**Kick-off: two-seat rail inspection cart with towed measuring trolley**

Narrow-gauge operators still walk their lines to check the track. They want two inspectors to ride it and record gauge, cant, twist and distance in one run. We will build a battery-electric two-seat cart that tows a track-geometry trolley. We expect 20 pairs a year. Each customer orders one or two, picks its own lamps and cameras, and repairs the pair itself from catalogue parts.

**Track**
- 1067 mm gauge, measured 14 mm below the top of JIS 30 kg rail with a 60 mm head.
- Flangeways are 42 mm wide and 38 mm deep.
- Apart from parts that guide on the rail, nothing between the rails hangs below 25 mm above the rail top.
- Neither vehicle may connect the rails electrically.

**Running**
- Two people of 90 kg, 20 km/h, 48 V, 1 kW.
- Hold speed on 25 in 1000; 30 km on level track per charge.
- Emergency stop within 15 m on dry level track. Parks without power, yet can be pushed home with a flat battery.
- Works in rain. Rider protection stands a 60 km/h headwind at full speed.

**Loads**
- 900 N from a foot on the boarding edge.
- 400 N down on one handgrip.
- 500 N towing pull if the trolley jams. A harder jam may cost only a cheap part.

**Measuring**
- Gauge from 10 mm under to 40 mm over nominal; distance in 2 mm steps.

**Handling**
- Uncoupled, the cart fits a 1.4 m cube.
- The trolley weighs at most 16 kg and parts by hand into pieces under 1.6 m long.
- The pair weighs at most 115 kg, for four people to lift off the track.

**Cost and shop**
- Works cost 12,000 euros a pair, with no more than 1,000 euros of special tooling in all.
- We are a tube and sheet-metal shop with a small machining corner and one TIG welder. There is no money for moulds.

## Design

**What 20 km/h and a 25 in 1000 grade demand**

1. **Pull.** At the limits, 115 kg of vehicles and 180 kg of riders make 295 kg. The grade takes 295 × 9.81 × 0.025 = 72 N, rolling at an assumed 2% takes 58 N, and air about 22 N. The sum is 152 N.

2. **One motor and a live rear axle.** Two hub motors need two controllers and still need an insulating tyre. I take one 1 kW, 3000 rpm motor with a 3:1 gearhead, and 18 to 27 teeth of chain. The total of 4.5:1 gives 667 rpm on an 80 mm rolling radius, which is 20 km/h. The motor's 3.2 Nm becomes 14.4 Nm, or 13.5 Nm after losses: 169 N at the rail. An endless belt would mean dropping the axle to change it. The 06B-1 chain opens at a link.

3. **Battery.** On level track 80 N at 80% efficiency takes 556 W, and the 12 V equipment adds about 117 W. The 48 V, 25 Ah pack holds 1.2 kWh, enough for about 36 km.

**Two riders inside a 1.4 m cube**

4. **Side by side.** Tandem seats need roughly 0.9 m each with legroom. Two seats at 580 mm centres sit on one box across the rear. The box has three bays: motor, battery, switchgear.

5. **Welded aluminium deck.** Steel tubes of the same section weigh 2.9 times as much, and four people must lift the pair. Side rails are 40 mm square 6061 tube and most cross members 30 mm, all with 2 mm walls but the rear one: it is the hitch tube, and has 3 mm. Each box bearer takes about 515 N from each seat, 145 mm from the rail: 75 Nm on 1,320 mm³ at its bolt hole, 57 MPa. Welded 6061 yields near 110 MPa. Crush sleeves keep through-bolts from collapsing the tubes.

6. **Boarding wings.** A rim of 20 × 2 mm tube stands on seven 6 mm webs each side, closest together just in front of the seat box. A web is weakest where its taper leaves 36 mm of depth: a foot over it makes 900 N × 95 mm = 86 Nm on 1,310 mm³, 65 MPa.

7. **Front frame.** It drops into two posts and is bolted there, so it is wired on the bench. The grip load acts 255 mm from its clamp: 102 Nm on the 22.2 × 3 mm bar, 133 MPa in unwelded 6061. That diameter takes stock grips and levers.

**Wheels that leave track circuits alone**

8. **Nylon wheels.** Steel wheels on a steel axle would need insulated bushes. Solid PA6 wheels insulate by themselves and are turned from blanks. Keyed aluminium hubs carry them.

9. **Axles.** Each is one piece of C45 tube, 30 × 8 mm, in sealed pillow blocks. A rear wheel's 915 N acts 108.5 mm outside its bearing: 99 Nm, which is 39 MPa in the full tube and about 47 MPa at the keyways between the bearings. There is no suspension. The frame twists instead, and bad joints are taken slowly. As a lifted wheel could derail the cart, the twist that the deck follows must be measured before anyone rides, with weight on one seat only: the front wheel on the other side then presses least.

**Stopping, parking and pushing home**

10. **Spring brake on the motor.** Its 6 Nm become 27 Nm at the axle, 338 N at the rail. That stops 295 kg in 13.5 m and parks the cart. The stop button's two contacts lie directly in the feeds of the brake and of the contactor coil, with no relay to stick. A red pull knob frees the brake on a dead cart.

11. **Hand brake on both axles.** One lever works two cable calipers through a balance bar. The discs are rigid on their carriers, so the calipers float on pins.

**A trolley that sits on twisted track**

12. **Three wheels in a T.** A stiff four-wheel frame lifts a wheel on twist. A beam with two wheels 1,280 mm apart runs on the right rail, and an arm reaches a single wheel on the left. A tommy screw and two latches hold the arm, and sprung contacts carry the signals across.

13. **Gauge slide.** The far wheel rides on two 12 mm rods in ball bushes, with travel from −15 to +50 mm. Two springs press its roller outward with 30 to 61 N. A damper slows that outward stroke, and a hand pull draws the slide in at frogs. An acetal block insulates this wheel from the arm.

14. **Roller guards.** Each reaches 26 mm in from the rail face and 35 mm down, so it passes the flangeway.

15. **Distance.** A 32-pole-pair ring on a 64 mm wheel gives 128 counts a turn: 201 / 128 = 1.6 mm.

16. **Hitch.** An upright pin gives yaw, a cross pin pitch, and a rod end keeps the cart from tilting the trolley. A 2.5 mm pin of half-hard 1100 aluminium shears at about 2 × 4.91 mm² × 76 MPa = 0.75 kN, wet or dry.

**Wiring**

17. Two trunk cables run from the box under the deck and up the right upright to the console. Brake cables follow the same upright. No cable follows the drawbar: the trolley has its own 7.2 V pack, logger and radio.

**Making 20 a year without moulds**

- Frame tubes: sawn square, mitred or notched, drilled in jigs, TIG welded, powder coated. The fairing's ribs are rolled first.
- Box, brackets and covers: laser cut and folded, so holes and flanges do the locating.
- Hubs, carriers, trolley wheels and pins: turned. Arm blocks and roller brackets: milled.
- Chain and roller guards: printed in PA12. The chain guard's hollow shape would otherwise need a mould.
- Fairing: flat ASA sheet, hot rolled to one curve.
- Bought: seats, motor, battery, controller, calipers, bearings, lamps, controls, tablets.

**Order of assembly and service**

1. Weld the deck, then weld the front frame standing in its posts and drill the posts' cross holes in line. Coat both, and bolt the wheelsets under the deck's risers.
2. Fit the calipers and set their gaps.
3. Rivet the box in sealant and bolt it down. Fit motor, chain, guard, switchgear and battery, then the lid with its seats.
4. Drop in the wired front frame, bolt it down, and fit the fairing.
5. Build beam and arm separately, join them, calibrate, and couple the drawbar.

For service, a rear hatch opens the battery bay, the battery charges in place, slots in the motor foot tension the chain, and the console pan drops away from its wired board.

**Check against the brief**

- Gauge and rail: met, with 7 mm of play each way and rollers that touch 14 mm down. Flangeway: met, 26 × 35 mm at the roller guards, and 36.5 × 22 mm at the cart's flanges with the cart centred; a check rail stops it 5.5 mm off centre.
- Clearance: met, 29 mm at the cart's chain guard and 27 mm at the trolley's lift handle. With the slide drawn right in at nominal gauge, the handle's legs stand 16 mm inside the rail's edge and the far wheel's tube 10 mm. Closing the whole tube, the legs would end 11 mm above the rail top, so they and the tube's ends beyond the roller bracket are cut off at 27 mm.
- Insulation: met dry. The slide cover clears the arm by only 2 mm, so wet dirt there is to be tested; if it conducts, the cover must be plastic.
- 48 V, 1 kW: met by the motor's rating. Payload: not shown. The box bearers see 57 MPa with the riders' weight over the box's middle, but the front one 94 MPa with it over the front seat screws. Shock and fatigue at the welded sleeves are to be worked out, and its wall thickened if they need it; the seats are to be tested.
- Speed and grade: to be tested, 169 N against 152 N.
- Range: to be tested, 36 km worked.
- Emergency stop: to be tested, 13.5 m. As braking shifts load forward, it needs a grip of about 0.22 on the rear wheels alone, so wet rail will lengthen it. A switch on the control station therefore selects a lower speed limit. It starts at 10 km/h, from which a stop within 15 m takes a grip of only 0.05, and braking tests on wet rail settle its value.
- Parking and pushing home: met, 338 N against 72 N on the grade, and the red knob frees it.
- Rain: to be tested. The lid overlaps its walls, seams are sealed and the floor drains.
- Headwind: met at the screen stays, 24 N × 225 mm on 92 mm³, 58 MPa where 5052-H32 yields near 190; the screens and the fairing are to be tested.
- Boarding edge: to be tested. Toward the front the rim spans 227 mm: even with both ends free, 900 × 227 / 4 on 787 mm³ is 65 MPa. A 12 mm tube has only 231 mm³ and would see 110 MPa with both ends held, which leaves no margin to yield.
- Handgrip: met at the bar (133 MPa of about 240) and its stem (668 N × 185 mm on 1,960 mm³, 63 MPa of 110); the rest of the frame is to be tested.
- Towing at 500 N: met at the tow crank's weld (54 Nm on 1,045 mm³, 52 MPa) and in the hitch tube (102 Nm on 1,767 mm³, 58 MPa); the arm's joint is to be tested.
- Harder jam: met at the crank's weld (78 MPa) and in the hitch tube (87 MPa) if the pin shears at 0.75 kN. Pins from each batch of wire are to be tested, and the arm's joint up to 0.9 kN. A 4 mm nylon pin would hold to 1.2 kN, where the weld sees 125 MPa and a hitch tube with 2 mm walls 185 MPa, so either might bend first. A 3 mm nylon pin shears at 0.68 kN dry, but damp takes a third or more off, and it then fails below 500 N.
- Gauge range: met, −15 to +50 mm. Distance: met, 1.6 mm. Cant and twist: to be tested, from the arm's inclinometer over distance.
- 1.4 m cube: met, about 1.18 × 1.24 × 1.24 m, flanges included.
- Trolley: longest piece 1.42 m, met; mass about 14 kg, to be weighed.
- Pair: my budget is 89 kg, but the pieces add up to nearer 100 kg. That is inside 115 kg, to be weighed.
- Cost: not costed; parts and hours must be priced against 12,000 euros and the jigs against 1,000 before release. One motor, bought seats and controls, folded sheet and printed guards serve it.
- Lamps and cameras: the corner plate takes 12 V units with an M6 thread, within 2.2 A more; the searchlight's stem needs two threads 30 mm apart. Catalogue repairs: missed at the wearing parts that we make, such as wheels, brake discs, gauge springs and shear pins; find catalogue ones, or ask the buyer whether our spares will do.

The payload sum, the tests of the boarding edge, seats, front frame, dry stop and wet-rail limit and the twist measurement hold up the cart's release, because the riders depend on them. The shear pin, the arm's joint and the wet insulation must be tested before the first towed run.

design.py (build123d, millimetres) builds the pieces and their assembly, and ends with product, the parts list, where each made piece names the folder of its shop programs. Its other words: bodies: what moves as one, the first standing still; joins: how the copies of a body hold; joints: a tree, each at 0 in the pose drawn; stops: copies that meet at the end of a range; loops: pins that close a linkage; couples: gears, screws, belts and cables; springs: their two ends; cables: drawn only; order: each copy with the way it comes from, and how far; show: about six seconds of the product at work; stands: false if it is held, hung or bolted down; mounted: what a wall, door or bench holds; carries: the load of its use; yearly: how many are made in a year; spec: the ratings, loads, sizes and flows of such a product; drives: what moves each axis; tools: tool points with their payload. Part 1 of 6:

FILE: design.py
"""Two-seat electric rail inspection cart, and the T-shaped track-geometry trolley that it tows.

X runs forward, Y to the left. Heights are given from the rail top; the rear axle is at x = 0.
"""

import math
from functools import cache

from build123d import *


# ---------------------------------------------------------------- track
GAUGE = 1067
RAIL_HEAD, RAIL_HIGH, RAIL_FOOT, RAIL_WEB, RAIL_CROWN = 60, 108, 108, 12, 305  # JIS E 1101, 30 kg rail
RAIL_Y = (GAUGE + RAIL_HEAD) / 2
TRACK_FROM, TRACK_TO = -2250, 1800
SLEEPER = (200, 2000, 40)  # what stands above the ballast
SLEEPERS_X = [-1950 + 828 * k for k in range(5)]
RAIL_TOP = RAIL_HIGH + SLEEPER[2]
RUN = (-100, 850)

# ---------------------------------------------------------------- wheelsets
WHEELBASE, AXLE_Z = 740, 80
CONE = 1 / 20
TREAD_R = AXLE_Z - RAIL_CROWN * (math.hypot(1, CONE) - 1)  # over the rail's centre
WHEEL_BACK, WHEEL_WIDE, FLANGE_R, FLANGE_THICK, TREAD_FROM = 497, 108, 102, 22, 32
RECESS_D, RECESS_DEEP = 128, 30
HUB_LONG = WHEEL_WIDE - RECESS_DEEP
HUB_D, HUB_FLANGE_D, HUB_FLANGE, HUB_FLOOR, HUB_SEAT = 50, 96, 12, 8, 30.04
WHEEL_PCD, WHEEL_SCREWS, WHEEL_SCREW_SEAT = 74, 6, 46
AXLE_D, AXLE_WALL, AXLE_THREAD, AXLE_TAPPED = 30, 8, 16, 30  # drawn tube for 206 bearings; its bore is the core of M16
AXLE_HALF = WHEEL_BACK + HUB_LONG - HUB_FLOOR
AXLE_KEY, AXLE_KEY_DEEP, DRIVE_KEY_Y, WHEEL_KEY_Y = (8, 7, 36), 4, 372, 518  # DIN 6885
HUB_KEYWAY, RUN_OUT_D = 46, 10  # the hub's keyway is slotted into a cross hole
KEY_PLAY = 0.05
BLOCK_HIGH, BLOCK_LONG, BLOCK_BOLTS, BLOCK_FOOT = 42.9, 152, 117, 13  # BLP206 pillow block

# ---------------------------------------------------------------- chain drive and brakes
CHAIN_Y, CHAIN_PITCH, CHAIN_ROLLER, CHAIN_INSIDE, CHAIN_WIDE, CHAIN_PLATE = -385, 9.525, 6.35, 5.72, 13.5, 8.2  # ISO 606 06B-1, 80 links
AXLE_TEETH, MOTOR_TEETH, TOOTH_WIDE, TOOTH_HIGH, SPROCKET_LONG = 27, 18, 5.3, 3.4, 28
MOTOR_X, MOTOR_Y, MOTOR_Z = 196, -360, 270
MOTOR_SQUARE, MOTOR_PILOT, MOTOR_HOLES, MOTOR_SHAFT, SHAFT_LONG = 86, 73, 69.6, 20, 50  # NEMA 34
GEARHEAD_LONG, MOTOR_LONG, BRAKE_LONG, BRAKE_D = 60, 130, 42, 103
MOTOR_KEY, MOTOR_KEY_DEEP, MOTOR_KEY_OUT = (6, 6, 25), 3.5, 35
RELEASE_Y, RELEASE_Z, RELEASE_PULL, RELEASE_ARM, RELEASE_FOOT = -300, 380, 10, 52, -24
MOUNT_T, MOUNT_WIDE, MOUNT_FOOT, MOUNT_BOLTS, MOUNT_BOLT_Y = 5, 150, 75, 116, -305
GUARD_Y, GUARD_R, GUARD_WALL, GUARD_BOLTS = (-400, -348), 51, 2.5, [(50, -410), (160, -410), (70, -338)]  # 29 mm clear of the rail top
GUARD_LUGS, GUARD_LUG_T = [(-409, 135), (-338, 48)], 3.5  # y, z of the bolts that join the guard's halves
DISC_D, DISC_T, DISC_Y, DISC_BORE, DISC_PCD = 100, 3, 388, 40, 52  # 30 mm clear of the rail top
CARRIER_D, CARRIER_LONG, CARRIER_SCREW = 62, 32, 24
CALIPER_BACK, CALIPER_Y, CALIPER_WIDE, CALIPER_BOLTS, CALIPER_PLATE_T = 65, 367, 44, 40, 5  # behind each axle
CALIPER_FLANGE, CALIPER_BRACKET_T, CALIPER_TAPPED = 40, 8, 14
SLIDE_PIN_D, SLIDE_PIN_LONG, SLIDE_PIN_PLAY, CALIPER_FLOAT = 10, 30, 0.05, 2  # the float takes up pad wear and the axle's end play
PAD_D, PAD_PROUD, PAD_GAP, JAW_GAP = 14, 1.5, 0.3, 0.3  # the moving and the fixed pad's gaps to the disc

# ---------------------------------------------------------------- deck
BIG, SMALL, WALL = 40, 30, 2
RISER_HIGH, RISER_WALL, RISER_LONG, NUT_BAR = 40, 4, 170, (150, 30, 20)
DECK = AXLE_Z + BLOCK_HIGH + RISER_HIGH + BIG
DECK_REAR, DECK_FRONT, SIDE_Y, WING_Y = -100, 885, 455, 600
CROSS_LONG = 2 * SIDE_Y - BIG
BEARERS_X, CROSS_X, FRONT_X = (0, 296), 655, DECK_FRONT - BIG / 2
RIM, RIM_WALL, OUTRIGGER_T = 20, 1.5, 6
SLEEVE_D = {5: 9, 6: 10, 8: 12, 10: 14}  # crush sleeves for bolts through tubes, welded in and dressed flush
SLEEVE_HOLE = {bolt: d + 0.2 for bolt, d in SLEEVE_D.items()}
OUTRIGGERS_X = (DECK_REAR + OUTRIGGER_T / 2, 110, BEARERS_X[1], 416, 536, CROSS_X, DECK_FRONT - OUTRIGGER_T / 2)
MESH_LONG, MESH_SHORT = 32, 18
FLOOR_T, FLOOR_STRAND = 4, 4  # flat strands must be this stout to bear a standing rider
WING_T, WING_STRAND = 3, 3  # riders board over the wings
LEDGE = 20  # under the floor's rear edge
FLOOR_X, FLOOR_Y, WING_FROM = (320, 855), 446, 464
POST_X, POST_D, POST_HIGH, COLLAR_D, COLLAR_WALL, COLLAR_HIGH, PIN_Z = 835, 35, 199, 42, 3.5, 30, 385
COLLAR_BORE = POST_D + 0.2  # reamed to slide onto the post
STAY_D, STAY_X, STAY_Z = 12, 700, 355
CORNER_T, CORNER_X, CORNER_Y, CORNER_TOP = 4, (DECK_FRONT, 1015), (-578, -515), DECK - 8
CAMERA_AT, LASER_AT, HEADLAMP_AT = (968, -558), (998, -534), (908, -548)

# ---------------------------------------------------------------- equipment box and seats
SHEET, BEND_R = 2, 2
EDGE_BREAK = 0.3  # on cut edges that a hand meets, before coating
BOX_X, BOX_LONG, BOX_Y, BOX_TOP = 148, 340, 455, 520
BOX_HIGH = BOX_TOP - DECK
BOX_IN = BOX_LONG / 2 - SHEET
BOX_FLOOR = DECK + SHEET
BOX_BOLTS_Y, DRAINS, DRAIN_D = (-420, 0, 420), (250, 400), 6
BULKHEAD_Y, WALL_FLANGE = 238, 26
LID_FLANGE, LID_PLAY, WALL_HIGH = 22, 0.2, BOX_HIGH - SHEET - BEND_R
RIVETS_Z, RIVET_IN = (245, 350, 465), 16
SILL, SILL_RIVET_Z, SILL_RIVETS_Y = 21, 13, (-385, -285, 285, 385)
LID_SCREWS_X, LID_SCREWS_Y, LID_SCREW_Z = (-145, 0, 145), (-415, -280, 280, 415), 506
HATCH_Y, HATCH_Z, OPENING_Y, OPENING_Z, HATCH_SCREW_Y, HATCH_SCREWS_Z = 210, (212, 496), 180, (228, 482), 196, (240, 478)
HATCH_SPACER_D = 8
CHAIN_SLOT_X, CHAIN_SLOT_WIDE = (58, 186), 24
TRUNK_AT, TRUNK_HOLE, TRUNK_DROP, TRUNK_SLOT, CLAMP_SCREW_Y = (258, -170), 24, 48, (15.2, 7.2), 18
TIES_Z, BUNDLE, BUNDLE_R = (450, 540), (-16, 36), 14  # the cables' middle, from the right upright
KEY_AT, KEY_D, BREAKER_AT, BREAKER_SCREWS = (178, 417), 22, (270, 418), 56
SEAT_Y, SEAT_WALL, SEAT_BOSS_X, SEAT_BOSS_Y, SEAT_BOSS_HIGH = 290, 5, (125, 260), 70, 22
SEAT_BEARER = (30, 20, 2, 332)
SEAT_ROWS = [  # middle x, z; rim x, z; half width; heights from the lid
    (-54, 414, -48, 415, 80), (-46, 405, -28, 401, 108), (-31, 382, -6, 373, 131), (-17, 340, 9, 334, 151), (-5, 270, 24, 274, 169),
    (1, 186, 38, 200, 184), (8, 108, 54, 132, 196), (35, 48, 81, 91, 202), (95, 19, 125, 72, 205), (178, 14, 180, 64, 207),
    (260, 17, 252, 58, 210), (323, 24, 314, 55, 212), (366, 29, 360, 50, 206), (397, 29, 391, 42, 182), (421, 25, 413, 32, 122)]
BEACON_X, BEACON_D, BEACON_HIGH, BEACON_PCD = 50, 120, 158, 90
BATTERY = (260, 184, 148)
STRAP_Y, STRAP_WIDE = 113, 50
FOAM_T, FOAM_GAP = 3, 2  # foam pads and gaskets are squeezed by a third
SWITCHGEAR = {  # centre x, y; length, width, height; distance of the two screws
    "Controller": (148, 372, 170, 100, 55, 190), "Contactor": (60, 280, 44, 44, 62, 60),
    "Fuse holder": (148, 280, 56, 28, 32, 72), "Key fuse": (148, 308, 40, 18, 24, 56), "Converter": (236, 280, 56, 54, 30, 72)}

# ---------------------------------------------------------------- front frame
UPRIGHT_D, UPRIGHT_FROM, TOP_Z, TOP_HALF = 30, 235, 800, 470
BRACE, BRACE_Z = 25, 715
RIB, RIB_R, RIB_X, RIB_Z, RIBS_Y = 16, 506, 450, 492, (-455, -152, 152, 455)
FOOT_X, FOOT_WIDE, FOOT_T, FOOT_BOLTS_Y, FOOT_SLOT = 870, 28, 4, (-300, 0, 300), 12
FAIRING_T, FAIRING_Y, FAIRING_ANGLES, FAIRING_CORNER, FAIRING_SCREWS, FAIRING_HOLE = 2, 550, (-32, 38), 130, (-22, 4, 30), 5.5
STEM_FROM, STEMS_Y, STEM_HOLES_X = 603, (-200, 0, 200), (705, 735)
HANDLE_X, HANDLE_Z, HANDLE_D, HANDLE_WALL, HANDLE_HALF = 635, 835, 22.2, 3, 535  # 7/8 inch, for stock grips and levers
CLAMP_LONG, CLAMP_WIDE, CLAMP_BOLTS, CLAMP_GAP, CAP_HIGH = 48, 24, 34, 1, 16
STEM_TOP = TOP_Z + SMALL / 2
DASH_X, DASH_Z, DASH_Y = 680, 900, (-90, 460)
DISPLAYS_Y, DISPLAY, DISPLAY_LEAN, DISPLAY_UP = (5, 183, 361), (164, 80, 12), 20, 55
SCREEN_Y, SCREEN_WIDE, SCREEN_HIGH, SCREEN_T, SCREEN_CORNER, SCREEN_LEAN = 284, 340, 402, 3, 115, 13
SCREEN_STAY_X, SCREEN_STAY_Y, SCREEN_STAY_T, SCREEN_STAY_WIDE, SCREEN_FROM, SCREEN_SCREWS = 782, 140, 6, 22, 12, (88, 166)
CONSOLE_X, CONSOLE_Y, CONSOLE_LONG, CONSOLE_WIDE, CONSOLE_HIGH, CONSOLE_FLANGE = 728, 60, 170, 180, 112, 20
THIN = 1.5
BIN_X, BIN_Y, BIN_Z, BIN_BOLTS = 755, (60, 380), (500, 665), 110
HORN_Y, WORK_LAMP_Y = -100, -205
INTERLOCK_BOARD, BOARD_T, BOARD_MARGIN, STANDOFF = (110, 80), 1.6, 5, 8
INTERLOCK_Y = 85
SOCKETS = {  # where each plug sits on its board
    "Interlock board": {"J1": (32, 31), "J2": (-38, 22), "J3": (-38, 6), "J4": (-38, -12), "J5": (-16, -30), "J6": (3, 31), "J7": (36, -14)},
    "Logger board": {"J1": (-14, -35), "J2": (14, -33), "J4": (-15, 8), "J5": (-14, -18), "J6": (16, 12)}}
CART_TABLET, CART_BALL, CART_TILT, CART_MOUNT_Y = (200, 262, 22), (500, 400, 905), 45, 380
BALL_D, BALL_NECK = 25.4, 36  # 1 inch mounting ball
THROTTLE_Y, LEVER_Y, STOP_Y, GRIP_LONG = -385, -355, -318, 135

# ---------------------------------------------------------------- hitch and drawbar
HITCH_X, HITCH_Z, HITCH_PIN, HITCH_BOLT_Y, HITCH_WALL = -134, DECK - SMALL / 2, 10, 26, 3
CLEVIS_T, CLEVIS_WIDE, CLEVIS_EAR = 4, 76, 13
SWIVEL_HIGH, SWIVEL_WIDE, SWIVEL_LONG, SWIVEL_PIN_X, SWIVEL_SLOT, EYE_PIN = 48, 50, 80, 62, 14.4, 12
CLEVIS_PLAY, R_CLIP_WIRE, R_CLIP_UNDER = 0.6, 2.5, 3.5
EYE_LONG, BAR_D, BAR_END_D, SPIGOT_LONG, PLUG_FROM, PLUG_COLLAR, SLEEVE_LONG, ROD_END_OUT = 200, 20, 24, 45, 176, 24, 125, 30

# ---------------------------------------------------------------- trolley: x from its middle
TROLLEY_X = -1364
BEAM_HALF, BEAM_WIDE, BEAM_HIGH, BEAM_WALL, BEAM_Z = 690, 50, 70, 2.5, 45
BEAM_TOP, BEAM_IN = BEAM_Z + BEAM_HIGH / 2, RAIL_Y - BEAM_WIDE / 2
BEAM_SCREWS_X = [s * (130 + 150 * k) for s in (-1, 1) for k in range(4)]
CHORD_HALF, RUNNER_D, RUNNER_WIDE, RUNNER_TREAD = 640, 64, 40, 32
RUNNER_Z, RUNNER_WINDOW, WINDOW_R = RUNNER_D / 2, 70, 3.5
RUNNER_BEARING = (10, 26, 8)  # 6000-2RS
SPACER_D, SIDE_SPACER = 14, 2.45  # the side spacers are faced to suit each tube
ROLLER_D, ROLLER_WIDE, GAUGE_POINT = 26, 12, 14  # stud roller for a tapped hole; gauge is taken 14 under the rail top
ROLLER_IN = RAIL_HEAD / 2 + ROLLER_D / 2
BRACKET_WIDE, BRACKET_OUT, BRACKET_EAR, STEADY_Z = 54, 56, 8, 57
SHOE_LONG, SHOE_DEEP, SHOE_BACK, SHOE_SCREWS = 110, 35, 3, 41  # the roller's guard passes a flangeway of 42 x 38
SIDE_PLATE_T, SIDE_PLATE_WIDE, SIDE_PLATE_TOP, SIDE_SCREW_Z = 3, 46, 65, 55
SKID_Z, SKID_OUT, SKID_LIP = 15, 42, 9
COVER_LONG, COVER_TOP, COVER_SLOPE, COVER_SKIRT, COVER_SCREWS_X, COVER_SCREW_Z = 105, 128, 35, 66, (600, 662), 72
COVER_STUD = (-82, 25)  # from the beam's end and top
POLE_RING, ENCODER_Y, ENCODER_LONG, ENCODER_GAP = (36, 44, 7), 17, 40, 1
SENSOR_X, WIRE_HOLE, CONTACT_D, CONTACT_FLANGE, CONTACT_RECESS = 596, 9, 14, (17, 1.5), 2
ARM_WIDE, ARM_HIGH, ARM_Z, ARM_END, ARM_CORNER = 80, 60, 85, 485, 4
ARM_TOP = ARM_Z + ARM_HIGH / 2
KNOB_Z, DOWELS_X, DOWEL_HOLE, DOWEL_SEAT, WIRE_X, ARM_PLUG_LONG, PLUG_SCREW_Y = 68, 31, 6.05, 5.98, 17, 40, -510
CORE_PLAY, BLOCK_SCREW_X = 1.5, 29  # the blocks in the arm clear its raw bore, and are screwed to its floor
GUSSET_T, GUSSET_HALF, GUSSET_TIP, GUSSET_END = 4, 158, 112, -400
SADDLE_T, SADDLE_PLAY, END_PLATE_T, END_PLATE_Z = 4, 0.6, 6, (42, 120)
END_SCREW_X = 32  # two screws hold the end plate on the beam, which sets the saddle square for welding
SADDLE_HALF = ARM_WIDE / 2 + SADDLE_PLAY + SADDLE_T
LATCH_Z, LATCH_SCREWS_Y, LATCH_STUD_Y = 99, (-470, -450), -385
LEVEL_AT, CATCH_AT, CATCH_ANGLE, CATCH_OUT, CATCH_BODY = (82, -505), (117, -386, 98), 50, 101, 46
CATCH_T, CATCH_WIDE, CATCH_SCREWS = 5, 24, 36
PULL_THREAD, PULL_TAIL, CATCH_FOOT = 12, 34, 19
BAY_Y, BAY_HALF, BAY_LAP, BAY_SCREW_X, BAY_COVER_T = (-225, 15), 25, 15, 32, 3
BAY_SPACER_D, JACK_AT, CABLE_STOP_Y, CABLE_STOP = 7, (-15, -420), 250, (70, 12, 25)
DAMPER_AT, DAMPER_D, DAMPER_LONG, DAMPER_ROD = (-16, 70), 15, 104, 120
BUTTON_Y, GLAND_AT, MOUNT_Y = -345, (20, 55), 105
LOGGER_BOARD, LOGGER_Y, PACK_Y, PACK_SCREWS, TILT_Y, TILT_SCREWS = (48, 100), -42, -141, 80, -206, 30
TROLLEY_TABLET, TROLLEY_BALL, TROLLEY_TILT = (202, 325, 22), (6, MOUNT_Y, 190), 38
TOW_Y, TOW_Z, TOW_X, TOW_BALL_Y, TOW_FOOT, TOW_BAR, TOW_WALL, TOW_SCREWS, CRANK_D = -217, 78, 166, -96, (6, 72, 40), 25, 3, 50, 22
TOW_BACKING = (5, 72, 24)
PLUG_THREAD, SLEEVE_THREAD, CRANK_THREAD = (12, 30), (10, 24), (10, 24)  # size and depth
ROD_D, ROD_X, ROD_Z, ROD_TO = 12, 24, 95, 540
ROD_GRIP, ROD_SCREW_BORE = 17, 13
BUSH_D, BUSH_LONG, HOUSING_Y = 21, 57, (360, 420)  # LM12LUU
GAUGE_RANGE = (-15, 50)
YOKE_T, YOKE_FROM, YOKE_WIRE, POT_D = 6, HOUSING_Y[0] - GAUGE_RANGE[1], 21, 13
CARRIAGE_Y, CARRIAGE_HALF, CARRIAGE_TOP, CARRIAGE_SCREWS_Y = (ARM_END - GAUGE_RANGE[0], 588), 41, 117, (556, 572)
SPRING_D, SPRING_WIRE, SPRING_COILS, SPRING_FREE = 16, 1.2, 24, 195
BOGIE_HALF, LIFT_T, LIFT_TOP, LIFT_WIDE, LIFT_HOLE, LIFT_LEG, LIFT_BEND = 60, 3, 157, 62, 32, 130, 4.5  # the legs end 27 mm above the rail top

# ---------------------------------------------------------------- worked out from the above
X, Y, Z = (1, 0, 0), (0, 1, 0), (0, 0, 1)
BACK, RIGHT, DOWN = (-1, 0, 0), (0, -1, 0), (0, 0, -1)
SIDES = (-1, 1)
CLEAR = {3: 3.4, 4: 4.5, 5: 5.5, 6: 6.6, 8: 9, 10: 11, 12: 13.5, 16: 17}
PITCH = {3: 0.5, 4: 0.7, 5: 0.8, 6: 1, 8: 1.25, 10: 1.5, 12: 1.75, 16: 2}
CLINCH_HOLE = {4: 5.4, 5: 6.4}
RIVET_NUT = {4: (6, 10), 5: (7, 12)}  # hole, length
TAPPING_PILOT, RIVET_HOLE, STANDOFF_HOLE = 3.3, 4.1, 4.2

TOW_BALL = Vector(TROLLEY_X + TOW_X, TOW_BALL_Y, TOW_Z)
HITCH_YAW = math.degrees(math.atan2(-TOW_BALL_Y, HITCH_X - TOW_BALL.X))
SWIVEL_AT = Pos(HITCH_X, 0, HITCH_Z) * Rot(0, 0, HITCH_YAW)
EYE = (SWIVEL_AT * Pos(-SWIVEL_PIN_X, 0, 0)).position
EYE_AXIS = Plane(SWIVEL_AT).y_dir
DRAWBAR_LONG = (TOW_BALL - EYE).length
BAR_FROM, BAR_TO = PLUG_FROM + PLUG_COLLAR, DRAWBAR_LONG - ROD_END_OUT - SLEEVE_LONG
STAY_ANGLE = math.degrees(math.atan2(STAY_Z - DECK, POST_X - POST_D / 2 - STAY_X))
STAY_LONG = math.hypot(STAY_Z - DECK, POST_X - POST_D / 2 - STAY_X)


# ================================================================ features
def polar(r, degrees):
    return r * math.cos(math.radians(degrees)), r * math.sin(math.radians(degrees))


def ring_of(pcd, count, start=0):
    return [polar(pcd / 2, start + 360 * k / count) for k in range(count)]


def corners(long, wide):
    return [(i * long / 2, j * wide / 2) for i in SIDES for j in SIDES]


def about(middle, size):
    return middle - size / 2, middle + size / 2


def outline(*points):
    """A closed outline; a third number rounds that corner."""
    with BuildSketch(mode=Mode.PRIVATE) as shape:
        Polygon(*[p[:2] for p in points], align=None)
        for p in points:
            if len(p) > 2 and p[2]:
                fillet(shape.vertices().sort_by_distance((*p[:2], 0))[0], p[2])
    return shape.sketch


def panel(u, v, r=0):
    """A rectangle between two pairs of coordinates."""
    return outline((u[0], v[0], r), (u[1], v[0], r), (u[1], v[1], r), (u[0], v[1], r))


def folded(points, t, r=None):
    """The section of a sheet that lies left of a line, bent at its corners with inside radius r."""
    r, line = r or t, [Vector(*p) for p in points]
    ways = [(b - a).normalized() for a, b in zip(line, line[1:])]
    near, far = [], []
    for p, a, b in zip(line, [ways[0], *ways], [*ways, ways[-1]]):
        turn = a.cross(b).Z
        q = p + Vector(Z).cross(a + b) * (t / (1 + a.dot(b)))
        radii = (0, 0) if abs(turn) < 1e-9 else (r + t, r) if turn > 0 else (r, r + t)
        near.append((p.X, p.Y, radii[0]))
        far.append((q.X, q.Y, radii[1]))
    return outline(*near, *far[::-1])


def along_x(sketch, span, mode=Mode.ADD):
    """Extrudes a sketch in (y, z)."""
    extrude(Plane.YZ.offset(span[0]) * sketch, span[1] - span[0], dir=X, mode=mode)


def along_y(sketch, span, mode=Mode.ADD):
    """Extrudes a sketch in (x, z)."""
    extrude(Plane.XZ.offset(-span[0]) * sketch, span[1] - span[0], dir=Y, mode=mode)


def along_z(sketch, span, mode=Mode.ADD):
    """Extrudes a sketch in (x, y)."""
    extrude(Plane.XY.offset(span[0]) * sketch, span[1] - span[0], dir=Z, mode=mode)


def turned(*points, on=Plane.XY, mode=Mode.ADD):
    """Revolves an outline in (radius, height) about a plane's normal."""
    revolve(on.location * (Plane.XZ * outline(*points)), Axis(on.origin, on.z_dir), mode=mode)


def block(x, y, z, mode=Mode.ADD):
    with Locations([(sum(x) / 2, sum(y) / 2, sum(z) / 2)]):
        Box(abs(x[1] - x[0]), abs(y[1] - y[0]), abs(z[1] - z[0]), mode=mode)


def rods(points, way, d, long, mode=Mode.ADD):
    with Locations([Plane(p, z_dir=way) for p in points]):
        Cylinder(d / 2, long, align=(Align.CENTER, Align.CENTER, Align.MIN), mode=mode)


def holes(points, way, d, deep):
    rods(points, way, d, deep, Mode.SUBTRACT)


def through(points, way, d, long):
    """Holes of that length, centred on the points."""
    holes([Vector(p) - Vector(way) * long / 2 for p in points], way, d, long)


def tapped(points, way, d, deep):
    """Blind threads, drilled three pitches deeper."""
    holes(points, way, d, deep)
    holes(points, way, d - PITCH[d], deep + 3 * PITCH[d])


def hexagon(flats, span, mode=Mode.ADD):
    with BuildSketch(mode=Mode.PRIVATE) as shape:
        RegularPolygon(flats / 2, 6, major_radius=False)
    along_z(shape.sketch, span, mode)


def slot(at, long, wide, angle=0):
    with BuildSketch(mode=Mode.PRIVATE) as shape:
        with Locations([at]):
            SlotOverall(long, wide, rotation=angle)
    return shape.sketch


def box_tube(wide, high, wall, long, along=along_x):
    """Rectangular tube, centred, along x or y."""
    along(panel(about(0, wide), about(0, high)), about(0, long))
    along(panel(about(0, wide - 2 * wall), about(0, high - 2 * wall)), about(0, long), Mode.SUBTRACT)


def round_tube(d, wall, long, start=0):
    rods([(0, 0, start)], Z, d, long)
    holes([(0, 0, start)], Z, d - 2 * wall, long)


# ================================================================ standard parts
CAP_HEAD = {3: (5.5, 2.5), 4: (7, 3), 5: (8.5, 4), 6: (10, 5), 8: (13, 6), 10: (16, 8)}  # across, key
BUTTON_HEAD = {3: (5.7, 1.65, 2), 4: (7.6, 2.2, 2.5), 5: (9.5, 2.75, 3), 6: (10.5, 3.3, 4)}  # across, high, key
NUT = {5: (8, 4.7, 6.2), 6: (10, 5.2, 7), 8: (13, 6.8, 9.2)}  # flats, hexagon, overall
HEX_HEAD = {8: (13, 5.3), 12: (18, 7.5), 16: (24, 10)}  # flats, high
WASHER = {5: (5.3, 10, 1), 6: (6.4, 12, 1.6), 8: (8.4, 16, 1.6), 12: (13, 24, 2.5), 16: (17, 30, 3)}


@cache
def make_cap_screw(d, long):
    head, key = CAP_HEAD[d]
    with BuildPart() as screw:
        turned((0, -long), (d / 2, -long), (d / 2, 0), (head / 2, 0), (head / 2, 0.9 * d), (head / 2 - 0.1 * d, d), (0, d))
        hexagon(key, (d / 2, d), Mode.SUBTRACT)
    return screw.part


@cache
def make_button_screw(d, long):
    head, high, key = BUTTON_HEAD[d]
    with BuildPart() as screw:
        turned((0, -long), (d / 2, -long), (d / 2, 0), (head / 2, 0), (head / 2, 0.3 * high), (0.4 * d, high), (0, high))
        hexagon(key, (0.4 * high, high), Mode.SUBTRACT)
    return screw.part


@cache
def make_hex_bolt(d, long):
    with BuildPart() as bolt:
        rods([(0, 0, 0)], DOWN, d, long)
        hexagon(HEX_HEAD[d][0], (0, HEX_HEAD[d][1]))
    return bolt.part


@cache
def make_set_screw(d, long):
    with BuildPart() as screw:
        rods([(0, 0, 0)], DOWN, d, long)
        hexagon(d / 2, (-long / 3, 0), Mode.SUBTRACT)
    return screw.part


@cache
def make_tapping_screw(long):
    with BuildPart() as screw:
        turned((0, -long), (0.4, -long), (2.1, 3.4 - long), (2.1, 0), (4, 0), (4, 2), (2.6, 3.5), (0, 3.5))
    return screw.part


@cache
def make_lock_nut(d):
    flats, high, overall = NUT[d]
    with BuildPart() as nut:
        hexagon(flats, (0, high))
        turned((0, high), (0.47 * flats, high), (0.4 * flats, overall), (0, overall))
        holes([(0, 0, 0)], Z, d, overall)
    return nut.part


@cache
def make_thin_nut(d, flats, high):
    with BuildPart() as nut:
        hexagon(flats, (0, high))
        holes([(0, 0, 0)], Z, d, high)
    return nut.part


@cache
def make_ring(bore, d, high):
    with BuildPart() as ring:
        round_tube(d, (d - bore) / 2, high)
    return ring.part


def make_washer(d):
    return make_ring(*WASHER[d])


@cache
def make_clinch_nut(d):
    with BuildPart() as nut:
        rods([(0, 0, 0)], Z, {4: 7.9, 5: 8.7}[d], 2)
        rods([(0, 0, 0)], DOWN, CLINCH_HOLE[d], 0.9)
        through([(0, 0, 0)], Z, d, 4)
    return nut.part


@cache
def make_rivet_nut(d):  # its flush head and the bulge behind the wall are left off
    """It is set from outside, and hangs from z = 0."""
    hole, long = RIVET_NUT[d]
    with BuildPart() as nut:
        round_tube(hole, (hole - d) / 2, long, -long)
    return nut.part


def make_thumb_screw(d, long):
    with BuildPart() as screw:
        turned((0, -long), (d / 2, -long), (d / 2, 0), (5, 0), (5, 7), (10, 7), (10, 12, 1), (0, 12))
    return screw.part


def make_rivet():
    grip = 2 * SHEET
    with BuildPart() as rivet:
        turned((0, -grip - 2.4), (2.4, -grip - 1.7), (3.5, -grip), (2, -grip), (2, 0), (3.5, 0), (2.4, 1.7), (0, 2.4))
    return rivet.part


def make_e_clip(groove, d, t):
    with BuildPart() as clip:
        round_tube(d, (d - groove) / 2, t)
        block((0, d), about(0, 0.85 * groove), (0, t), Mode.SUBTRACT)
    return clip.part


def make_dowel(d, long):
    with BuildPart() as pin:
        rods([(0, 0, 0)], Z, d, long)
        chamfer(pin.edges().filter_by(GeomType.CIRCLE), d / 10)
    return pin.part


def make_diamond_pin(d, long):
    """Its upper half bears only along y."""
    with BuildPart() as pin:
        add(make_dowel(d, long))
        for s in SIDES:
            along_z(outline((s * d / 10, -d / 2), (s * d, -d / 2), (s * d, d / 2), (s * d / 10, d / 2), (s * d / 3, 0)), (0.6 * long, long), Mode.SUBTRACT)
    return pin.part


def make_key(wide, high, long):
    """A round-ended parallel key along y, standing on z = 0."""
    with BuildPart() as key:
        along_z(slot((0, 0), long, wide, 90), (0, high))
    return key.part


def make_gland(d):
    flats, high = {12: (15, 22), 16: (19, 25)}[d]
    with BuildPart() as gland:
        rods([(0, 0, 0)], DOWN, d, 8)
        hexagon(flats, (0, 3.5))
        turned((0, 3.5), (d / 2 - 0.4, 3.5), (d / 2 - 0.4, 5.5), (0.55 * flats, 5.5), (0.55 * flats, high - 6), (d / 2 - 0.4, high), (0, high))
        through([(0, 0, 0)], Z, d / 2, 2 * high)
    return gland.part


@cache
def make_tube_plug(wide, high, wall):
    """A ribbed plug for a tube's end; its cap stands on z = 0."""
    with BuildPart() as plug:
        along_z(panel(about(0, wide), about(0, high), 2), (0, 4))
        block(about(0, wide - 2 * wall), about(0, high - 2 * wall), (-8, 0))
        block(about(0, wide - 2 * wall - 4), about(0, high - 2 * wall - 4), (-8, 0), Mode.SUBTRACT)
    return plug.part


def make_grommet(hole, t):
    """Its groove lies from z = 0 to t."""
    r = hole / 2
    with BuildPart() as grommet:
        turned((r - 2, -1.5), (r + 2, -1.5), (r + 2, 0), (r, 0), (r, t), (r + 2, t), (r + 2, t + 1.5), (r - 2, t + 1.5))
    return grommet.part


# ================================================================ track
def make_rail():
    half, web, foot = RAIL_HEAD / 2, RAIL_WEB / 2, RAIL_FOOT / 2
    sag = RAIL_CROWN - math.sqrt(RAIL_CROWN**2 - half**2)
    side = [(half, -sag), (half, -23), (web, -31), (web, 20 - RAIL_HIGH), (foot, 8 - RAIL_HIGH), (foot, -RAIL_HIGH)]
    with BuildPart() as rail:
        with BuildSketch(Plane.YZ) as section:
            with BuildLine():
                Polyline(*side, *[(-y, z) for y, z in side[::-1]])
                ThreePointArc((-half, -sag), (0, 0), (half, -sag))
            make_face()
            fillet([v for v in section.vertices() if v.Y > -5], 8)
        extrude(amount=(TRACK_TO - TRACK_FROM) / 2, both=True)
    return rail.part


def make_sleeper():
    with BuildPart() as sleeper:
        Box(*SLEEPER)
    return sleeper.part


# ================================================================ deck
def plain_tube(size, long, wall=WALL, along=along_x):
    with BuildPart() as tube:
        box_tube(size, size, wall, long, along)
    return tube.part


def make_side_rail():
    return plain_tube(BIG, DECK_FRONT - DECK_REAR)


def make_front_member():
    with BuildPart() as member:
        box_tube(BIG, BIG, WALL, CROSS_LONG, along_y)
        through([(FOOT_X - FRONT_X, y, 0) for y in FOOT_BOLTS_Y], Z, SLEEVE_HOLE[6], BIG)
    return member.part


def make_rear_member():
    """The hitch tube. Its thicker wall outlasts the drawbar's shear pin."""
    with BuildPart() as member:
        box_tube(SMALL, SMALL, HITCH_WALL, CROSS_LONG, along_y)
        through([(0, s * HITCH_BOLT_Y, 0) for s in SIDES], X, SLEEVE_HOLE[8], SMALL)
    return member.part


def make_box_bearer():
    with BuildPart() as bearer:
        box_tube(SMALL, SMALL, WALL, CROSS_LONG, along_y)
        through([(0, y, 0) for y in BOX_BOLTS_Y], Z, SLEEVE_HOLE[8], SMALL)
    return bearer.part


def make_cross_member():
    with BuildPart() as member:
        box_tube(SMALL, SMALL, WALL, CROSS_LONG, along_y)
        holes([(0, TRUNK_AT[1] + CLAMP_SCREW_Y, -SMALL / 2)], Z, TAPPING_PILOT, WALL)
    return member.part


def make_floor_grommet():
    """Its membrane closes round the two trunk cables."""
    r = TRUNK_HOLE / 2
    with BuildPart() as grommet:
        turned((r - 3, -2), (r - 1, -2), (r + 0.8, 0), (r, 0), (r, SHEET), (r + 3, SHEET), (r + 3, SHEET + 1.5), (r - 3, SHEET + 1.5), (r - 3, SHEET), (0, SHEET), (0, 0), (r - 3, 0))
        along_z(slot((0, 0), *TRUNK_SLOT, 90), (0, SHEET), Mode.SUBTRACT)
    return grommet.part


def make_trunk_clamp():
    """It hangs from z = 0, and grips the two trunk cables side by side."""
    middle = SMALL - TRUNK_DROP
    with BuildPart() as clamp:
        along_x(outline((-12, 0), (-12, middle - 7, 5), (12, middle - 7, 5), (12, -3), (CLAMP_SCREW_Y + 6, -3), (CLAMP_SCREW_Y + 6, 0)), (-7, 7))
        along_x(slot((0, middle), *TRUNK_SLOT), (-7, 7), Mode.SUBTRACT)
        holes([(0, CLAMP_SCREW_Y, 0)], DOWN, CLEAR[4], 3)
    return clamp.part


def make_floor_ledge():
    return plain_tube(LEDGE, (CROSS_LONG - SMALL) / 2, along=along_y)


def make_long_spine():
    return plain_tube(SMALL, CROSS_X - BEARERS_X[1] - SMALL)


def make_short_spine():
    return plain_tube(SMALL, FRONT_X - CROSS_X - (SMALL + BIG) / 2)


def make_motor_bearer():
    with BuildPart() as bearer:
        box_tube(SMALL, SMALL, WALL, BEARERS_X[1] - BEARERS_X[0] - SMALL)
        through([(MOTOR_X - BOX_X + s * MOUNT_BOLTS / 2, 0, 0) for s in SIDES], Z, SLEEVE_HOLE[8], SMALL)
    return bearer.part


def crush_sleeve(bolt, long):
    return make_ring(SLEEVE_D[bolt] - 2 * RIM_WALL, SLEEVE_D[bolt], long)


def make_short_sleeve():
    return crush_sleeve(8, SMALL)


def make_long_sleeve():
    return crush_sleeve(6, BIG)


def make_bar_sleeve():
    return crush_sleeve(6, SMALL)


def make_brace_sleeve():
    return crush_sleeve(5, BRACE)


def make_knob_sleeve():
    return crush_sleeve(10, BEAM_WIDE)


def make_riser():
    with BuildPart() as riser:
        box_tube(BIG, RISER_HIGH, RISER_WALL, RISER_LONG)
        holes([(x, 0, -RISER_HIGH / 2) for x in about(0, BLOCK_BOLTS)], Z, CLEAR[12], RISER_WALL)
    return riser.part


def make_nut_bar():
    """It lies in a riser, and takes the pillow block's two bolts."""
    long, wide, high = NUT_BAR
    with BuildPart() as bar:
        block(about(0, long), about(0, wide), (0, high))
        holes([(x, 0, 0) for x in about(0, BLOCK_BOLTS)], Z, 12, high)
    return bar.part


def make_wing_rim():
    return plain_tube(RIM, DECK_FRONT - DECK_REAR)


def make_outrigger():
    """A web under the wing, as deep as the side rail at its root. It bears a rider's foot on the rim."""
    long = WING_Y - RIM - SIDE_Y - BIG / 2
    with BuildPart() as web:
        along_x(outline((0, 0), (0, -BIG), (long, -RIM), (long, 0)), about(0, OUTRIGGER_T))
    return web.part


def diamond(strand):
    """One opening of the mesh."""
    keep = 1 - strand * math.hypot(1 / MESH_LONG, 1 / MESH_SHORT)
    a, b = keep * MESH_LONG / 2, keep * MESH_SHORT / 2
    return [(a, 0), (0, b), (-a, 0), (0, -b)]


def mesh(edge, t, strand):
    """Staggered diamonds wherever a whole one keeps a border to the edge."""
    blank = edge.face()
    box, rim = blank.bounding_box(), blank.outer_wire().offset_2d(-2 * strand, kind=Kind.INTERSECTION)
    field, across, down = Face(rim), int(box.size.X / MESH_LONG), int(box.size.Y / MESH_SHORT)
    grid = [box.center() + Vector(i * MESH_LONG / 2, j * MESH_SHORT / 2) for j in range(-down, down + 1) for i in range(-across, across + 1) if (i + j) % 2]
    openings = [[p + Vector(q) for q in diamond(strand)] for p in grid]
    with BuildPart() as sheet:
        extrude(Face(blank.outer_wire(), [Wire.make_polygon(o) for o in openings if all(field.is_inside(q) for q in o)]), t, dir=Z, clean=False)
    return sheet.part


def make_floor_mesh():
    long, notch_x, notch_y = FLOOR_X[1] - FLOOR_X[0], POST_X - COLLAR_D / 2 - 4 - FLOOR_X[0], SIDE_Y - 50
    half = [(0, FLOOR_Y), (notch_x, FLOOR_Y), (notch_x, notch_y), (long, notch_y)]
    return mesh(outline(*[(x, -y) for x, y in half], *half[::-1]), FLOOR_T, FLOOR_STRAND)


def make_wing_mesh():
    rear, front, wide, notch_x, notch_y = DECK_REAR + 2, DECK_FRONT - 2, WING_Y - 2 - WING_FROM, POST_X - COLLAR_D / 2 - 4, SIDE_Y + COLLAR_D / 2 + 4 - WING_FROM
    return mesh(outline((rear, 0), (notch_x, 0), (notch_x, notch_y), (front, notch_y), (front, wide), (rear, wide)), WING_T, WING_STRAND)


def make_post():
    with BuildPart() as post:
        round_tube(POST_D, WALL, POST_HIGH)
        through([(0, 0, PIN_Z - DECK)], Y, CLEAR[6], COLLAR_D)
        holes([(0, 0, 8)], X, 4, POST_D)  # drain
    return post.part


def make_post_collar():
    with BuildPart() as collar:
        round_tube(COLLAR_D, COLLAR_WALL, COLLAR_HIGH, -COLLAR_HIGH / 2)
        through([(0, 0, 0)], Z, COLLAR_BORE, COLLAR_HIGH)
        through([(0, 0, 0)], Y, CLEAR[6], 2 * COLLAR_D)
    return collar.part


def make_post_stay():
    with BuildPart() as stay:
        round_tube(STAY_D, RIM_WALL, STAY_LONG + 40, -20)
        split(bisect_by=Plane((0, 0, 0), z_dir=(-polar(1, STAY_ANGLE)[0], 0, polar(1, STAY_ANGLE)[1])))
        split(bisect_by=Plane((0, 0, STAY_LONG), z_dir=(-polar(1, STAY_ANGLE)[1], 0, -polar(1, STAY_ANGLE)[0])))
    return stay.part


def make_caliper_plate():
    """The pads pull beside the plate; its flange, welded along the cross tube, keeps the caliper square to the disc."""
    top, bottom, left, right = DECK - SMALL - AXLE_Z, -32, CROSS_X - SMALL / 2 - WHEELBASE + CALIPER_BACK, 11
    with BuildPart() as plate:
        along_z(folded([(right, 0), (left, 0), (left, -CALIPER_FLANGE)], CALIPER_PLATE_T, 1.5 * CALIPER_PLATE_T), (bottom, top))
        along_y(outline((left, top), (left, bottom), (right, bottom, 6), (right, 50, 20), (left + SMALL, top)), (-CALIPER_FLANGE, 0), Mode.INTERSECT)
        along_x(outline((0, top), (-CALIPER_FLANGE, top), (-CALIPER_FLANGE, bottom, 6), (0, bottom)), (left, right), Mode.INTERSECT)
        holes([(0, 0, s * CALIPER_BOLTS / 2) for s in SIDES], RIGHT, CLEAR[6], CALIPER_PLATE_T)
    return plate.part


def make_corner_plate():
    (rear, front), (right, left) = about(0, CORNER_X[1] - CORNER_X[0]), about(0, CORNER_Y[1] - CORNER_Y[0])
    with BuildPart() as plate:
        along_z(outline((rear, right), (front, right, 10), (front, left, 10), (rear, left)), (0, CORNER_T))
        holes([(x - sum(CORNER_X) / 2, y - sum(CORNER_Y) / 2, 0) for x, y in (CAMERA_AT, LASER_AT, HEADLAMP_AT)], Z, CLEAR[6], CORNER_T)
    return plate.part


def make_reflector():
    with BuildPart() as reflector:
        along_z(panel((-30, 30), (-11, 11), 3), (0, 5))
    return reflector.part


# ================================================================ wheelsets and drive
def keyway_reach(key, deep, bore):
    return bore / 2 + key[1] - deep + 0.3


def keyway(key, deep, bore, span):
    """A hub's keyway toward +x, for a key that is sunk so deep in its shaft."""
    block((0, keyway_reach(key, deep, bore)), about(0, key[0] + KEY_PLAY), span, Mode.SUBTRACT)


def tread_r(z):
    return TREAD_R - CONE * (WHEEL_BACK + z - RAIL_Y)


def make_wheel():
    """Along z from the flange's back. For 1067 mm gauge: a 1:20 cone, a 64 degree flange, 7 mm of play each way."""
    with BuildPart() as wheel:
        turned((HUB_FLANGE_D / 2 + 0.2, 0), (FLANGE_R, 0, 5), (FLANGE_R, FLANGE_THICK, 8), (tread_r(TREAD_FROM), TREAD_FROM, 10),
               (tread_r(WHEEL_WIDE), WHEEL_WIDE, 3), (RECESS_D / 2 + 2, WHEEL_WIDE), (RECESS_D / 2, WHEEL_WIDE - 2), (RECESS_D / 2, HUB_LONG, 4), (HUB_D / 2 + 1, HUB_LONG), (HUB_D / 2, HUB_LONG - 1),
               (HUB_D / 2, HUB_FLANGE + 1), (HUB_D / 2 + 1, HUB_FLANGE), (HUB_FLANGE_D / 2 + 0.2, HUB_FLANGE))
        screws = ring_of(WHEEL_PCD, WHEEL_SCREWS, 30)
        holes([(*p, 0) for p in screws], Z, CLEAR[6], HUB_LONG)
        holes([(*p, WHEEL_SCREW_SEAT) for p in screws], Z, 14, HUB_LONG)
    return wheel.part


RUN_OUT_AT = (HUB_D / 2, 0, HUB_KEYWAY)


def make_wheel_hub():
    """A cup over the axle's end; the centre bolt clamps its floor against the tube's whole face."""
    r, flange, seat, floor = HUB_D / 2 - 0.03, HUB_FLANGE_D / 2, HUB_SEAT / 2, HUB_LONG - HUB_FLOOR
    with BuildPart() as hub:
        turned((seat + 0.7, 0), (flange - 0.5, 0), (flange, 0.5), (flange, HUB_FLANGE - 0.5), (flange - 0.5, HUB_FLANGE), (r, HUB_FLANGE), (r, HUB_LONG - 1), (r - 1, HUB_LONG),
               (CLEAR[AXLE_THREAD] / 2, HUB_LONG), (CLEAR[AXLE_THREAD] / 2, floor), (seat, floor), (seat, 0.7))
        holes([RUN_OUT_AT], BACK, RUN_OUT_D, HUB_D / 2)
        keyway(AXLE_KEY, AXLE_KEY_DEEP, AXLE_D, (0, HUB_KEYWAY))
        holes([(*p, 0) for p in ring_of(WHEEL_PCD, WHEEL_SCREWS, 30)], Z, 6, HUB_FLANGE)
    return hub.part


AXLE_KEYS_Y = [s * y for s in SIDES for y in (DRIVE_KEY_Y, WHEEL_KEY_Y)]


def make_axle():
    """One piece along y, keyways up. A rear wheel's 915 N bend it by 99 N m, 39 MPa."""
    wide, _, long = AXLE_KEY
    r, bore, thread = AXLE_D / 2, AXLE_D / 2 - AXLE_WALL, AXLE_THREAD / 2
    end = [(bore, AXLE_HALF - AXLE_TAPPED), (thread, AXLE_HALF - AXLE_TAPPED), (thread, AXLE_HALF), (r - 1, AXLE_HALF), (r, AXLE_HALF - 1)]
    with BuildPart() as axle:
        turned(*end, *[(radius, -y) for radius, y in end[::-1]], on=Plane.ZX)
        for y in AXLE_KEYS_Y:
            along_z(slot((0, y), long, wide, 90), (r - AXLE_KEY_DEEP, r), Mode.SUBTRACT)
    return axle.part


def make_pillow_block():
    """BLP206, hanging: its foot is up."""
    with BuildPart() as housing:
        along_z(panel(about(0, BLOCK_LONG), about(0, BIG), 10), (BLOCK_HIGH - BLOCK_FOOT, BLOCK_HIGH))
        along_y(outline((-34, 0), (34, 0), (43, BLOCK_HIGH), (-43, BLOCK_HIGH)), (-9, 9))
        rods([(0, -10, 0)], Y, 78, 20)
        through([(0, 0, 0)], Y, 40.5, BIG)
        holes([(x, 0, 0) for x in about(0, BLOCK_BOLTS)], Z, 14, BLOCK_HIGH)
    return housing.part


def make_block_ring():
    """The pillow block's inner ring, with its collar toward +z."""
    with BuildPart() as ring:
        round_tube(40.3, (40.3 - AXLE_D) / 2, 30, -8)
        holes([(0, 0, 16)], X, 6, 22)
    return ring.part


def pitch_r(teeth):
    return CHAIN_PITCH / 2 / math.sin(math.pi / teeth)


SPROCKET_SCREW = 15

def sprocket(teeth, hub, bore, key, deep):
    """Its teeth lie about z = 0, and its hub runs toward +z."""
    r, seat, span = pitch_r(teeth), CHAIN_ROLLER / 2 + 0.05, (-TOOTH_WIDE / 2, SPROCKET_LONG - TOOTH_WIDE / 2)
    gap = outline((-seat, 2.4, 2.6), (TOOTH_HIGH, seat + 1.3), (TOOTH_HIGH, -seat - 1.3), (-seat, -2.4, 2.6))
    with BuildPart() as wheel:
        with BuildSketch(Plane.XY.offset(span[0])):
            Circle(r + TOOTH_HIGH)
            with PolarLocations(r, teeth):
                add(gap, mode=Mode.SUBTRACT)
        extrude(amount=TOOTH_WIDE)
        rods([(0, 0, span[0])], Z, hub, SPROCKET_LONG)
        holes([(0, 0, span[0])], Z, bore + 0.04, SPROCKET_LONG)
        keyway(key, deep, bore, span)
        holes([(0, 0, SPROCKET_SCREW)], Y, 6, hub / 2)
    return wheel.part


def make_axle_sprocket():
    return sprocket(AXLE_TEETH, 60, AXLE_D, AXLE_KEY, AXLE_KEY_DEEP)


def make_motor_sprocket():
    return sprocket(MOTOR_TEETH, 43, MOTOR_SHAFT, MOTOR_KEY, MOTOR_KEY_DEEP)


def loop(big, small, apart):
    """The outline round two wheels: radii, and where the small one lies."""
    way, span = math.degrees(math.atan2(apart[1], apart[0])), math.degrees(math.acos((big - small) / math.hypot(*apart)))
    a, b = ([Vector(c) + Vector(polar(r, way + t)) for t in turns] for c, r, turns in (((0, 0), big, (span, 180, -span)), (apart, small, (-span, 0, span))))
    with BuildSketch(mode=Mode.PRIVATE) as shape:
        with BuildLine():
            ThreePointArc(*a)
            Line(a[2], b[0])
            ThreePointArc(*b)
            Line(b[2], a[0])
        make_face()
    return shape.sketch


def make_cable_tie():  # its head is left off
    with BuildPart() as tie:
        along_y(loop(UPRIGHT_D / 2 + 1.2, BUNDLE_R + 1.2, BUNDLE), about(0, 5))
        along_y(loop(UPRIGHT_D / 2, BUNDLE_R, BUNDLE), about(0, 5), Mode.SUBTRACT)
    return tie.part


def make_drive_chain():
    def course(out):
        return loop(pitch_r(AXLE_TEETH) + out, pitch_r(MOTOR_TEETH) + out, (MOTOR_X, MOTOR_Z - AXLE_Z))

    with BuildPart() as chain:
        along_y(course(CHAIN_PLATE / 2), about(0, CHAIN_WIDE))
        along_y(course(-CHAIN_PLATE / 2), about(0, CHAIN_WIDE), Mode.SUBTRACT)
        along_y(course(TOOTH_HIGH + 0.02), about(0, CHAIN_INSIDE), Mode.SUBTRACT)
    return chain.part


def guard_half(span):
    """The case round the chain and the axle's sprocket is split at the axle. The floor of the box and its bearer close the top."""
    def side(w):
        r, low = GUARD_R - w, AXLE_Z - GUARD_R + w
        return outline((-r, DECK + w), (-r, low, r - 1), (22 - w / 2, low, r - 1), (185 - w / 2, DECK + w))

    roof = DECK - SMALL - 1
    with BuildPart() as guard:
        along_y(side(0), GUARD_Y)
        for y, z in GUARD_LUGS:
            along_x(slot((y + math.copysign(4, CHAIN_Y - y), z), 26, 18), (-GUARD_LUG_T, GUARD_LUG_T))
        for x, y in GUARD_BOLTS:
            along_z(slot((x, y + math.copysign(4, CHAIN_Y - y)), 26, 18, 90), (DECK - 5, DECK))
        along_y(side(GUARD_WALL), (GUARD_Y[0] + GUARD_WALL, GUARD_Y[1] - GUARD_WALL), Mode.SUBTRACT)
        through([(0, CHAIN_Y, AXLE_Z)], Y, AXLE_D + 4, 100)
        block((-GUARD_R, SMALL / 2 + 2), GUARD_Y, (roof, DECK), Mode.SUBTRACT)
        block((-GUARD_R, 0), GUARD_Y, (roof - GUARD_WALL, roof))
        holes([(*p, DECK) for p in GUARD_BOLTS], DOWN, CLEAR[5], 5)
        through([(0, *p) for p in GUARD_LUGS], X, CLEAR[5], 2 * GUARD_LUG_T)
        block(span, (-SIDE_Y, 0), (0, DECK), Mode.INTERSECT)
    return guard.part


def make_chain_guard():
    return guard_half((0, MOTOR_X))


def make_guard_cap():
    return guard_half((DECK_REAR, 0))


BRAKE_FROM = GEARHEAD_LONG + MOTOR_LONG
MOTOR_PLUG = (-22, GEARHEAD_LONG + 30, MOTOR_SQUARE / 2 + 16)
RELEASE_PIVOT = (0, BRAKE_FROM + BRAKE_LONG / 2, RELEASE_Z - RELEASE_ARM - MOTOR_Z)
RELEASE_POST = BRAKE_FROM - 30


def make_motor():
    """The gearhead's face is on y = 0. The brake on the tail has a fork for its release lever, and the motor a post for that lever's cable."""
    square, (_, fork, pivot) = about(0, MOTOR_SQUARE), RELEASE_PIVOT
    with BuildPart() as motor:
        along_y(panel(square, square, 4), (0, 14))
        rods([(0, 0, 0)], Y, 80, GEARHEAD_LONG)
        along_y(panel(square, square, 7), (GEARHEAD_LONG, BRAKE_FROM))
        rods([(0, 0, 0)], RIGHT, MOTOR_PILOT, 2)
        rods([(0, BRAKE_FROM, 0)], Y, BRAKE_D, BRAKE_LONG)
        block(about(MOTOR_PLUG[0], 28), about(MOTOR_PLUG[1], 40), (0, MOTOR_PLUG[2]))
        block((-6, 6), about(RELEASE_POST, 6), (0, RELEASE_Z - MOTOR_Z + 6))
        block((-7, 7), about(fork, 14), (0, pivot + 6))
        block(about(0, 4.2), about(fork, 14), (pivot - 6, pivot + 6), Mode.SUBTRACT)
        rods([(-7, fork, pivot)], X, 5, 14)
        through([(0, RELEASE_POST, RELEASE_Z - MOTOR_Z)], Y, 2, 6)
        holes([(0, -2, 0)], Y, MOTOR_SHAFT + 0.1, 22)
        holes([(0, 20, 0)], Y, 45, BRAKE_FROM - 40)
        holes([(x, 0, z) for x, z in corners(MOTOR_HOLES, MOTOR_HOLES)], Y, 6, 12)
    return motor.part


def make_motor_rotor():  # rotor, planets and output shaft turn as one
    with BuildPart() as rotor:
        rods([(0, -SHAFT_LONG, 0)], Y, MOTOR_SHAFT, SHAFT_LONG + 22)
        rods([(0, 20.1, 0)], Y, 44, BRAKE_FROM - 40.2)
        along_z(slot((0, -MOTOR_KEY_OUT), MOTOR_KEY[2], MOTOR_KEY[0], 90), (MOTOR_SHAFT / 2 - MOTOR_KEY_DEEP, MOTOR_SHAFT), Mode.SUBTRACT)
    return rotor.part


def make_release_lever():
    """About its pivot. It lifts the brake's armature against the springs."""
    with BuildPart() as lever:
        along_x(slot((0, RELEASE_ARM / 2), RELEASE_ARM + 11, 11, 90), (-2, 2))
        through([(0, 0, 0)], X, 5.1, 4)
    return lever.part


def make_pull_sleeve(body):
    """The fixed part of a twist-lock pull control; its panel lies under z = 0."""
    with BuildPart() as sleeve:
        turned((1, -PULL_TAIL), (PULL_THREAD / 2, -PULL_TAIL), (PULL_THREAD / 2, 0), (10, 0), (10, body, 1), (2.53, body), (2.53, 2 - PULL_TAIL), (1, 2 - PULL_TAIL))
    return sleeve.part


def make_pull_knob(foot, out, knob):
    """Its rod begins at foot, and the knob's middle lies at out."""
    with BuildPart() as rod:
        rods([(0, 0, foot)], Z, 5, out - foot)
        turned((0, out - 4), (knob / 2, out - 4, 3), (knob / 2, out + 7, 4), (0, out + 7))
    return rod.part
